Kick-off: vacuum suction cup with a threaded fitting

Customers who build robot grippers for sheet metal need a compact suction cup for smooth pressed steel panels that are still wet with drawing oil. It is a wearing part, bought in sets and changed on the line, so it must be cheap. Plan for 5,000 a year.

**Duty**
- Rated payload: 7.2 kg per cup, sheet level, at 75 kPa below atmosphere, with a safety factor of three. Rate it on the free outline, as the trade does.
- Side load: up to half the full suction force, on dry sheet.
- The sheet may lie 5 degrees out of square to the cup.
- Sheet starts at 0.6 mm thick and must not bow more than 0.1 mm under the cup.
- Picks follow every few seconds. The cup must recover its shape unaided.
- Nothing in the cup may part below one and a half times the full suction force.

**Fits onto**
- A hollow holder stud, G3/8 male to ISO 228-1, 12 mm long, for an ISO 1179-1 port. The holder brings its own washer, which needs a flat ring from 17 to 20 mm across.
- Fitters use a slim 19 mm open spanner, 6 mm thick, and about 15 N m. Tightening must not twist the soft part.
- Vacuum arrives through a 6 mm bore. The cup should add no tighter throat.

**Room and mass**
- At most 40 mm from the holder's sealing face to the free sealing edge.
- Cups sit on 75 mm centres and must not touch in use.
- At most 70 g, because the robot carries many of them.

**Our side**
We are a small maker of machine elements. The budget covers one simple two-part tool and no dedicated tools for forming metal. There is no labour for fitting up cups by hand.

**Design reasoning**

**What the loads ask for**

1. **Lip diameter: 60 mm.** The payload with its safety factor is 7.2 × 9.81 × 3 = 212 N. At 0.075 N/mm² that takes 2,825 mm², a 60 mm circle. The full side load is 106 N, and the joint between soft part and fitting must hold 320 N.

2. **Travel: 6.5 mm.** A 5 degree slant across 60 mm is 60 × tan 5° = 5.2 mm, so the lip must give by more than that. The robot presses the cup on by 3 mm at the middle. The high side of the sheet then lifts the lip 5.6 mm and the low side 0.4 mm, so the rim touches all round.

**One lip or a bellows**

3. **A single flat lip.** The port and its floor take 22 mm of the 40 mm height, which leaves 18 mm for rubber. A bellows fold could be squeezed in, but it adds travel that the 5 degrees don't need, and 106 N sideways would make the sheet sway on it. The flat lip brings the cup to 36 mm.

4. **The lip is its own spring.** It thins from just under 3 mm at a 43 mm circle to a blunt rim 0.6 mm wide. Flattening turns it through about 39 degrees and spreads it to about 65 mm, which leaves 10 mm between neighbours. I estimate 16 N to lay it flat, still to be tested.

**Holding thin, oily sheet flat**

5. **Cleats on the pad.** A plain pad could seal round its 8.3 mm hole and leave vacuum on 54 mm² only, worth 4 N. With no support inside the lip, 0.6 mm sheet would bow about 0.2 mm even with its edge clamped at 60 mm. So 40 cleats, 3.6 × 3 mm at the root, stand in rings of 8, 16 and 16 and reach 1 mm beyond the pad. They end the stroke, and their channels carry air and oil to the hole. Channels 1 mm deep would leave only 8 × 1.5 × 1 = 12 mm² open through the inner ring, against the 28 mm² of a 6 mm bore. So the pad is sunk by 2 mm round the inner two rings, which leaves 2 mm of rubber under the foot. The widest open spans are about 12 mm, at the hole and between cleats and seal, where the sheet bows by less than 0.01 mm if the cleats hold still. The outer ring stands beyond the 25 mm steel foot, on rubber alone, and the inner two are 3 mm tall, so their give adds to that and has to be tested.

6. **Cleats take the side load.** 106 N over 40 cleats is 2.7 N each, or 0.4 MPa on a rounded tip of about 7 mm². The 24 taller ones lean more easily, so I estimate that the outer 16 may take about 5 N each, 0.7 MPa.

7. **Ribs on the inner cone.** Sixteen ribs keep the flattened lip from shutting off the outer ring of air. They stop at 54.6 mm across, so a smooth, unbroken band is left to seal.

8. **Rubber: nitrile (NBR), 60 Shore A.** It stands drawing oil, which natural rubber does not.

**Joining soft to hard**

9. **Bonded and keyed, not pushed on.** A separate cup stretched over a grooved foot would be cheaper to renew. But with neither bond nor friction I estimate that this foot pulls out at 160 to 220 N, still to be tested. That is below 320 N, and the cup would need fitting by hand. I vulcanise the rubber onto the foot as it is moulded, which also closes the leak path along the metal.

10. **The foot.** It is 25 mm across, with a groove 3.5 mm wide and 4 mm deep above a 3 mm flange. If the flange's underside alone carried the proof load, 320 N / 345 mm² = 0.93 MPa, against several MPa for a good bond. Rubber also runs through four 2.5 mm holes in the flange and keys the cup against turning.

**A fitting round a G3/8 stud**

11. **Port.** It has 14.5 mm of thread, of which 12.5 mm is full, for the 12 mm stud. The barrel is 21 mm across. After its chamfer the flat face runs from 17 to 20.2 mm and holds the washer.

12. **Flats on the barrel.** Two flats, 18.85 mm across and 6.5 mm high, take the spanner, so the torque goes through metal only. They stop 4.5 mm below the port face and leave the sealing ring whole. The wall over the thread is thinnest here, (18.85 − 16.66) / 2 = 1.09 mm. At 15 N m its shear is 15,000 / (2 × 248 × 1.09) = 28 MPa. The stud's pull, about 15 / (0.2 × 0.01666) = 4,500 N, puts 39 MPa on the 115 mm² section. Steel carries both easily.

13. **Steel, not aluminium.** Aluminium would save some 24 g, but the 70 g limit doesn't call for it. Free-cutting steel 11SMnPb30 is cheap, turns fast and gives harder flats. Zinc plating protects what shows.

14. **Air path.** A 6 mm passage joins the suction hole to the port.

No axis is driven, and the cup has no cable or hose of its own. Nothing is bought in but bar, rubber compound and bonding agent. The holder brings stud, washer and hose.

**Making 5,000 a year**

- *Support:* turned from bar in two chuckings, then milled and drilled. A heading die would not pay at this number. It is tumbled and zinc plated. Nitrile bonds less reliably to zinc plating, so with the visible faces masked the foot is blasted to bare steel, phosphated and coated with bonding agent.
- *Cup:* transfer moulded at about 175 °C in a two-part tool that opens along the axis. The upper half forms dome and collar, the lower half the rim and working face. The cleats have 3 degrees of draft.
- *Shut-offs:* the tool closes on a bare ring of the support's shoulder, which leaves a shallow recess in the collar's top. A sprung pin closes on the steel round the air passage and takes up variation in the support's height.

**Order of assembly and service**

1. Turn, mill, drill, tumble and plate the support; gauge the thread.
2. Mask it, then blast, phosphate and coat the foot.
3. Seat it on the pin in the hot mould, close, press in the rubber and cure.
4. Lift the cup out by its support, tear off the flash and clear the hole.
5. Leak-test on a smooth plate; pull samples of each batch to 320 N and on until they part.
6. On the robot, fit the holder's washer and tighten by the flats. A worn cup is changed whole.

**Check against the brief**

- Payload 7.2 kg with a factor of three: met on the free outline. The flattened lip's sealing band begins at about 58 mm, and on that circle alone the factor is 198 / 70.6 = 2.8.
- Side load: 106 N at full suction, at a friction of 0.5 on dry sheet; to be tested, along with how far the taller cleats lean. Oil will lower it. With 7.2 kg hanging level, only 212 − 71 = 141 N presses the sheet on, and 0.5 holds 71 N: a miss if both loads act at once. The buyer has yet to say; if they do, the friction must reach 0.75 or the side load must stay below 70 N.
- 5 degrees: met in geometry, with 5.6 of 6.5 mm used; sealing to be tested.
- Sheet bow under 0.1 mm: to be tested. Between cleats that hold still it is below 0.01 mm, but the outer ring has no steel behind it and the inner two are taller, so they won't give alike. Squeezed by a tenth, the taller ones give 0.3 mm and the outer ones 0.1 mm plus the rubber behind them. That difference may break the limit, so each ring's give must be worked out with the sheet's stiffness, and the cleats' heights matched to it, before release.
- Recovery between picks: to be tested.
- No parting below 1.5 times suction: low stress by calculation; to be tested by pulling.
- Port and spanner: met. The spanner has 0.5 mm of spare height.
- Washer: met at nominal size, 17 to 20.2 mm. The general ±0.2 mm could open the mouth past 17 mm, so the drawing needs closer limits on mouth and chamfer.
- 15 N m without twisting the rubber: met.
- No throat tighter than 6 mm bore: met, also with the cleats landed. At their narrowest the gaps leave 8 × 1.5 × 3 = 36 mm² through the inner ring, 16 × 0.8 × 3 = 38 mm² through the middle one and 16 × 3 × 1 = 48 mm² through the outer one, against 28 mm². The gaps widen toward the sheet, so with the cleats squeezed a tenth shorter and 0.15 mm wider, the inner ring still leaves about 34 mm².
- Height 40 mm: met, 36 mm, which leaves 4 mm for the holder's washer.
- 75 mm centres: met, about 65 mm flattened.
- Mass 70 g: met. Steel is 4.6 cm³ × 7.85 = 36 g and rubber 12.6 cm³ × 1.2 = 15 g, so 51 g; I allow 60 g.
- Oil: met by the choice of nitrile; lip wear to be tested.
- Tooling and labour: met, with one two-part mould and no fitting by hand.
- Low cost: not costed. Masking and preparing the foot is the step to watch.

design.py (build123d, millimetres) builds the pieces and their assembly, and ends with product, the parts list, where each made piece names the folder of its shop programs. Its other words: bodies: what moves as one, the first standing still; joins: how the copies of a body hold; joints: a tree, each at 0 in the pose drawn; holds_by: the pair that keeps a setting, or hand, or load; order: each copy with the way it comes from, and how far; show: about six seconds of the product at work; stands: false if it is held, hung or bolted down; mounted: what a wall, door or bench holds; flexes: a piece that bends as the hinge; part_of: the larger machine; in_place: wound, tied or threaded where it sits; limbs: a latch, tab or flap that bends as part of its piece; carries: the load of its use; yearly: how many are made in a year; spec: the ratings, loads, sizes and flows of such a product; tools: tool points with their payload; tolerances: datums, sizes and fits that matter, by piece.

FILE: design.py
"""Round flat vacuum cup, 60 mm, vulcanised onto a steel support with a G3/8 female port."""

import math
from itertools import pairwise

from build123d import *


# Both pieces stand on the z axis; heights are measured from the free lip.
HEIGHT = 36

# Port: G3/8 female to ISO 228-1, as deep as ISO 1179-1 asks, sealed on its ring face by the holder's seal
PORT_D = 16.662
PORT_PITCH = 1.337
PORT_DRILL = 15.25
MOUTH_D = 17
THREAD_DEPTH = 14.5  # 12.5 of full thread for the standard's 12 mm stud, and the tap's lead
PORT_DEPTH = 16.6  # to the end of the drill's full diameter
DRILL_POINT = 140

# Support: barrel
BARREL_D = 21
BARREL_CHAMFER = 0.4
SPANNER = 19  # DIN 475; the flats are low, so it is a slim one
FLATS = SPANNER - 0.15
FLATS_Z = 25
FLATS_H = 6.5
ROOT_R = 0.2

# Support: foot, blasted, phosphated, coated with bonding agent and vulcanised into the rubber
SHOULDER_Z = 20.3  # the foot's top; the mould shuts on its bare inner ring
FOOT_Z = 11.5
FOOT_D = 25
FOOT_CHAMFER = 0.3
KEY_D = 17  # groove that locks a ring of rubber above the foot's flange
KEY_Z = 14.5
KEY_W = 3.5
KEY_HOLES = 4  # the rubber runs through the flange, and keys the cup against turning
KEY_HOLE_D = 2.5
KEY_CIRCLE_D = 20
SEAT_Z = 14  # bottom of the suction hole, on which the mould's pin shuts
SEAT_D = 11  # counterbore, lined with rubber
PASSAGE_D = 6  # from the bottom of the suction hole to the port, its inner end
PASSAGE_CHAMFER = 0.2

# Cup: lip, dome and collar
LIP_D = 60
RIM_W = 0.6
RIM_H = 0.4
DOME_R = 45
NECK_Z = 14
NECK_R = 2
COLLAR_D = 30
COLLAR_Z = 21
RECESS_D = 24
RECESS_FLOOR_D = 23

# Cup: working face. Cleats and ribs lie on evenly spaced rays.
PAD_D = 39
PAD_Z = 7.5
PAD_R = 1.5
WELL_D = 27.8  # the pad is sunk round the inner two rings of cleats, so that their channels pass as much air as the port
WELL_Z = 9.5
HOLE_D = 8.3
RAYS = 16
FIRST_RAY = 180 / RAYS
INNER_RING = 7.4  # radius to the cleats' middles; this ring takes every second ray
MIDDLE_RING = 11.4
OUTER_RING = 16.4
CLEAT_L = 3.6
CLEAT_W = 3
CLEAT_H = 1  # beyond the pad
CLEAT_R = 0.2
CLEAT_DRAFT = 3
WEB_W = 2.2
WEB_H = 0.5
RIB_RING = 24.4
RIB_L = 5.8
RIB_W = (2.5, 3.2)  # at the inner and at the outer end
RIB_R = 0.5
RIB_RISE = (0.6, 0.1)  # of the ribs' crests over the inner cone, taken at the pad and at the rim

# Work
STROKE = PAD_Z - CLEAT_H  # the lip flattens until the cleats land on the sheet
LIP_ROOT_D = 43  # the lip bends about this circle, level with the cleats' tips
TILT = 5  # each way
PRELOAD = 3  # the robot presses the cup on before the vacuum comes
VACUUM_BAR = 0.75  # below the atmosphere
SAFETY = 3
FRICTION = 0.5  # of the cleats on dry sheet
SUCTION = VACUUM_BAR / 10 * math.pi * LIP_D**2 / 4  # 212 N, rated on the lip's outside diameter
LIFT = SUCTION / SAFETY  # 71 N
BOND_PROOF = 320  # N that the bond must hold, one and a half times the suction

# Points on the support's gauged faces
ON_PORT_FACE = [(MOUTH_D + BARREL_D) / 4, 0, HEIGHT]
ON_BARREL = [0, BARREL_D / 2, FLATS_Z + FLATS_H / 2]
ON_SHOULDER = [(BARREL_D + RECESS_FLOOR_D) / 4, 0, SHOULDER_Z]
ON_SEAT = [HOLE_D / 2, 0, SEAT_Z]
ON_FLATS = [[side * FLATS / 2, 0, FLATS_Z + FLATS_H / 2] for side in (1, -1)]


def drill_cone(d):
    """Height of the point of a drill."""
    return d / 2 / math.tan(math.radians(DRILL_POINT / 2))


def make_support_body():
    """The support's outside, which is also its seat in the rubber."""
    with BuildPart() as body:
        # Flange, keying groove, shoulder and barrel
        with BuildSketch(Plane.XZ) as section:
            with BuildLine():
                Polyline(
                    (0, SEAT_Z), (SEAT_D / 2, SEAT_Z), (SEAT_D / 2, FOOT_Z), (FOOT_D / 2, FOOT_Z),
                    (FOOT_D / 2, KEY_Z), (KEY_D / 2, KEY_Z), (KEY_D / 2, KEY_Z + KEY_W), (FOOT_D / 2, KEY_Z + KEY_W),
                    (FOOT_D / 2, SHOULDER_Z), (BARREL_D / 2, SHOULDER_Z), (BARREL_D / 2, HEIGHT), (0, HEIGHT),
                    close=True,
                )
            make_face()
            fillet(section.vertices().sort_by_distance((BARREL_D / 2, SHOULDER_Z))[0], ROOT_R)
            chamfer(section.vertices().group_by(Axis.X)[-1], FOOT_CHAMFER)
            chamfer(section.vertices().sort_by_distance((SEAT_D / 2, FOOT_Z))[0], PASSAGE_CHAMFER)
            chamfer(section.vertices().sort_by_distance((BARREL_D / 2, HEIGHT))[0], BARREL_CHAMFER)
        revolve(axis=Axis.Z)

        # Keying holes through the flange
        with BuildSketch(Plane.XY.offset(FOOT_Z)):
            with PolarLocations(KEY_CIRCLE_D / 2, KEY_HOLES):
                Circle(KEY_HOLE_D / 2)
        extrude(amount=KEY_Z - FOOT_Z, mode=Mode.SUBTRACT)
    return body.part


def make_support():
    with BuildPart() as support:
        add(make_support_body())

        # G3/8 port with its countersunk mouth and the tap drill's run-out
        with Locations((0, 0, HEIGHT)):
            CounterSinkHole(PORT_D / 2, MOUTH_D / 2, THREAD_DEPTH, 90)
            Hole(PORT_DRILL / 2, PORT_DEPTH)
        with Locations((0, 0, HEIGHT - PORT_DEPTH)):
            Cone(0, PORT_DRILL / 2, drill_cone(PORT_DRILL), align=(Align.CENTER, Align.CENTER, Align.MAX), mode=Mode.SUBTRACT)

        # Air passage through the foot
        Hole(PASSAGE_D / 2, HEIGHT)
        chamfer(support.edges().sort_by_distance((0, 0, SEAT_Z))[0], PASSAGE_CHAMFER)

        with BuildSketch(Plane.XY.offset(FLATS_Z)):
            with PolarLocations(FLATS / 2, 2):
                Rectangle(BARREL_D - FLATS, BARREL_D, align=(Align.MIN, Align.CENTER))
        extrude(amount=FLATS_H, mode=Mode.SUBTRACT)
    return support.part


def make_cup_form():
    """All that the mould shapes: the cup before the support's foot takes its room."""
    rim, neck = (LIP_D / 2, RIM_H), (COLLAR_D / 2, NECK_Z)
    edge, pad = (LIP_D / 2 - RIM_W, 0), (PAD_D / 2, PAD_Z)

    with BuildPart() as cleat:
        with BuildSketch():
            Rectangle(CLEAT_L, CLEAT_W)
        extrude(amount=WELL_Z - PAD_Z + CLEAT_H, taper=CLEAT_DRAFT)
        fillet(cleat.edges() - cleat.edges().group_by(Axis.Z)[0], CLEAT_R)

    with BuildSketch() as rib:
        inner, outer = (width / 2 for width in RIB_W)
        Polygon((-RIB_L / 2, -inner), (RIB_L / 2, -outer), (RIB_L / 2, outer), (-RIB_L / 2, inner), align=None)
        fillet(rib.vertices(), RIB_R)

    with BuildPart() as ribs:
        # A raised band on the inner cone, of which a strip on each ray is kept
        with BuildSketch(Plane.XZ):
            with BuildLine():
                Polyline((pad[0], PAD_Z - RIB_RISE[0]), (edge[0], -RIB_RISE[1]), (edge[0], RIM_H), (pad[0], PAD_Z + RIM_H), close=True)
            make_face()
        revolve(axis=Axis.Z)
        with BuildSketch():
            with PolarLocations(RIB_RING, RAYS, FIRST_RAY):
                add(rib.sketch)
        extrude(amount=PAD_Z, mode=Mode.INTERSECT)

    with BuildPart() as form:
        # Dome, lip, pad, suction hole and collar
        with BuildSketch(Plane.XZ) as section:
            with BuildLine():
                RadiusArc(neck, rim, DOME_R)
                Polyline(
                    rim, (LIP_D / 2, 0), edge, pad, (WELL_D / 2, PAD_Z), (WELL_D / 2, WELL_Z),
                    (HOLE_D / 2, WELL_Z), (HOLE_D / 2, SEAT_Z), (0, SEAT_Z),
                    (0, SHOULDER_Z), (RECESS_FLOOR_D / 2, SHOULDER_Z), (RECESS_D / 2, COLLAR_Z), (COLLAR_D / 2, COLLAR_Z), neck,
                )
            make_face()
            fillet(section.vertices().sort_by_distance(neck)[0], NECK_R)
            fillet(section.vertices().sort_by_distance(pad)[0], PAD_R)
        revolve(axis=Axis.Z)

        # Cleats in three rings; the channels between them lead air and oil to the hole.
        # All start at the sunk floor's level, where the outer ring's roots are one with the pad.
        face = Plane((0, 0, WELL_Z), x_dir=(1, 0, 0), z_dir=(0, 0, -1))
        with Locations(face):
            for radius, count in (INNER_RING, RAYS // 2), (MIDDLE_RING, RAYS), (OUTER_RING, RAYS):
                with PolarLocations(radius, count, FIRST_RAY):
                    add(cleat.part)

        # Low webs tie the inner cleats to the middle ones
        with BuildSketch(face):
            with PolarLocations((INNER_RING + MIDDLE_RING) / 2, RAYS // 2, FIRST_RAY):
                Rectangle(MIDDLE_RING - INNER_RING, WEB_W)
        extrude(amount=WELL_Z - PAD_Z + WEB_H)

        # The ribs end short of the rim and leave an unbroken sealing band
        add(ribs.part)
    return form.part


def make_suction_cup():
    """Its origin is the middle of the support's shoulder, toward which the bonded rubber shrinks."""
    with BuildPart() as cup:
        with Locations((0, 0, -SHOULDER_Z)):
            add(make_cup_form())
            add(make_support_body(), mode=Mode.SUBTRACT)
    return cup.part


def lip_angle(rise):
    """Degrees through which the lip bends about its root while the sheet lifts its sealing edge by so much."""
    length = math.hypot((LIP_D - LIP_ROOT_D) / 2 - RIM_W, STROKE)
    return round(math.degrees(math.asin(STROKE / length) - math.asin((STROKE - rise) / length)), 1)


def lip_sector(number):
    """The stretch of the lip between two ribs, from its sealing edge up to just under the cleats' tips."""
    ray = Vector(1, 0, 0).rotate(Axis.Z, 360 / RAYS * number)
    ribs = [round((LIP_D + LIP_ROOT_D) / 4 * math.sin(math.radians(k * FIRST_RAY)), 1) for k in (-3, -1, 1, 3)]
    spans = list(pairwise([-LIP_D, *ribs, LIP_D]))
    x, y = (next(span for span in spans if span[0] < way * LIP_D / 2 < span[1]) for way in (ray.X, ray.Y))
    return {
        "name": f"lip {number + 1}", "of": "Suction cup-1",
        "box": [[x[0], y[0], -SHOULDER_Z - 1], [x[1], y[1], STROKE - SHOULDER_Z - 0.1]],
        "at": [ray.X * LIP_ROOT_D / 2, ray.Y * LIP_ROOT_D / 2, STROKE], "axis": [ray.Y, -ray.X, 0],
        "range": [0, lip_angle(STROKE)],
    }


LIP = [lip_sector(number) for number in range(RAYS)]


def lip_pressed(rise):
    """The whole lip, its sealing edge lifted evenly all round."""
    return {sector["name"]: lip_angle(rise) for sector in LIP}


if __name__ == "__main__":
    assembly = Compound(children=[
        Location((0, 0, 0)) * make_support(),  # Support-1
        Location((0, 0, SHOULDER_Z)) * make_suction_cup(),  # Suction cup-1
    ])

product = {
    "name": "Vacuum suction cup, round flat, 60 mm, G3/8 female",
    "yearly": 5000,
    "part_of": "vacuum gripper of a sheet handling robot",
    "pieces": {
        # Zinc on all that shows; the 17 cm2 that the rubber touches are blasted, phosphated and take the bonding agent
        "Support": {
            "folder": "support", "material": "free-cutting steel 11SMnPb30", "finish": "zinc steel",
            "threads": [{"male": False, "d": PORT_D, "pitch": PORT_PITCH, "from": [0, 0, HEIGHT], "to": [0, 0, HEIGHT - THREAD_DEPTH]}],
        },
        "Suction cup": {"folder": "suction_cup", "material": "rubber NBR", "finish": "#c41c1c rubber"},
    },
    "bodies": {"support": ["Support-1"], "cup": ["Suction cup-1"]},
    "joins": [["Suction cup-1", "Support-1", "overmould"]],
    # Stroke: collar, pad and cleats stay with the support. The lip alone bends and spreads until its edge is level
    # with the cleats, which then bear on the sheet. It is its own return spring.
    "limbs": LIP,
    # Tilt: the collar stays bonded to the foot, and the working face rocks on the rubber under the flange.
    "joints": [{
        "name": "lip", "type": "hinge", "on": "support", "moves": "cup",
        "at": [0, 0, FOOT_Z], "axis": [0, 1, 0], "range": [-TILT, TILT],
        "flexes": "Suction cup-1", "holds_by": "load",
    }],
    "order": [{"put": ["Support-1"]}, {"put": ["Suction cup-1"], "in_place": "poured"}],
    "show": [
        {"move": {**lip_pressed(PRELOAD), "lip": TILT}, "seconds": 1},  # pressed onto a slanted sheet
        {"move": {"lip": -TILT}, "seconds": 1.2},  # the rim follows the sheet and seals all round
        {"move": {**lip_pressed(STROKE), "lip": 0}, "seconds": 1.2},  # vacuum on: the lip lies flat, the cleats land
        {"move": lip_pressed(STROKE), "seconds": 1.4},  # the sheet is carried
        {"move": lip_pressed(0), "seconds": 1.2},  # vented, the lip springs back
    ],
    "stands": False,  # in use it hangs from the holder by its port
    "mounted": ["Support-1"],
    "tools": [{"on": "Suction cup-1", "at": [0, 0, STROKE], "payload_kg": round(LIFT / 9.81, 1)}],
    "carries": [{"on": ["Suction cup-1"], "newtons": round(LIFT)}],
    # The mould centres the barrel, and its sprung pin presses the support's shoulder onto the cavity.
    "tolerances": {"Support": {
        "general": "ISO 2768-mK",
        "datums": [ON_SHOULDER, ON_BARREL],
        "features": [
            {"at": ON_BARREL, "size": "h9"},
            {"at": ON_PORT_FACE, "place": 0.05, "ra": 1.6},
            {"at": ON_SEAT, "place": 0.1},
            *[{"at": point, "place": 0.05} for point in ON_FLATS],
        ],
    }},
    "spec": {
        "size": [LIP_D, LIP_D, HEIGHT],
        "grams": 60,
        "mates": [["Support-1", "G3/8"]],
        "loads": [
            {"on": "Suction cup-1", "newtons": round(SUCTION), "way": [0, 0, -1], "at": [0, 0, STROKE]},
            {"on": "Suction cup-1", "newtons": round(SUCTION * FRICTION), "way": [1, 0, 0], "at": [0, 0, STROKE]},
        ],
        # From the suction hole to the port; with the cleats landed, each ring of them leaves more than the bore's 28 mm2 open.
        "flows": [{"of": "air", "bar": -VACUUM_BAR, "in": [0, 0, WELL_Z + 1], "out": [0, 0, HEIGHT - 1], "bore": 6}],
    },
}
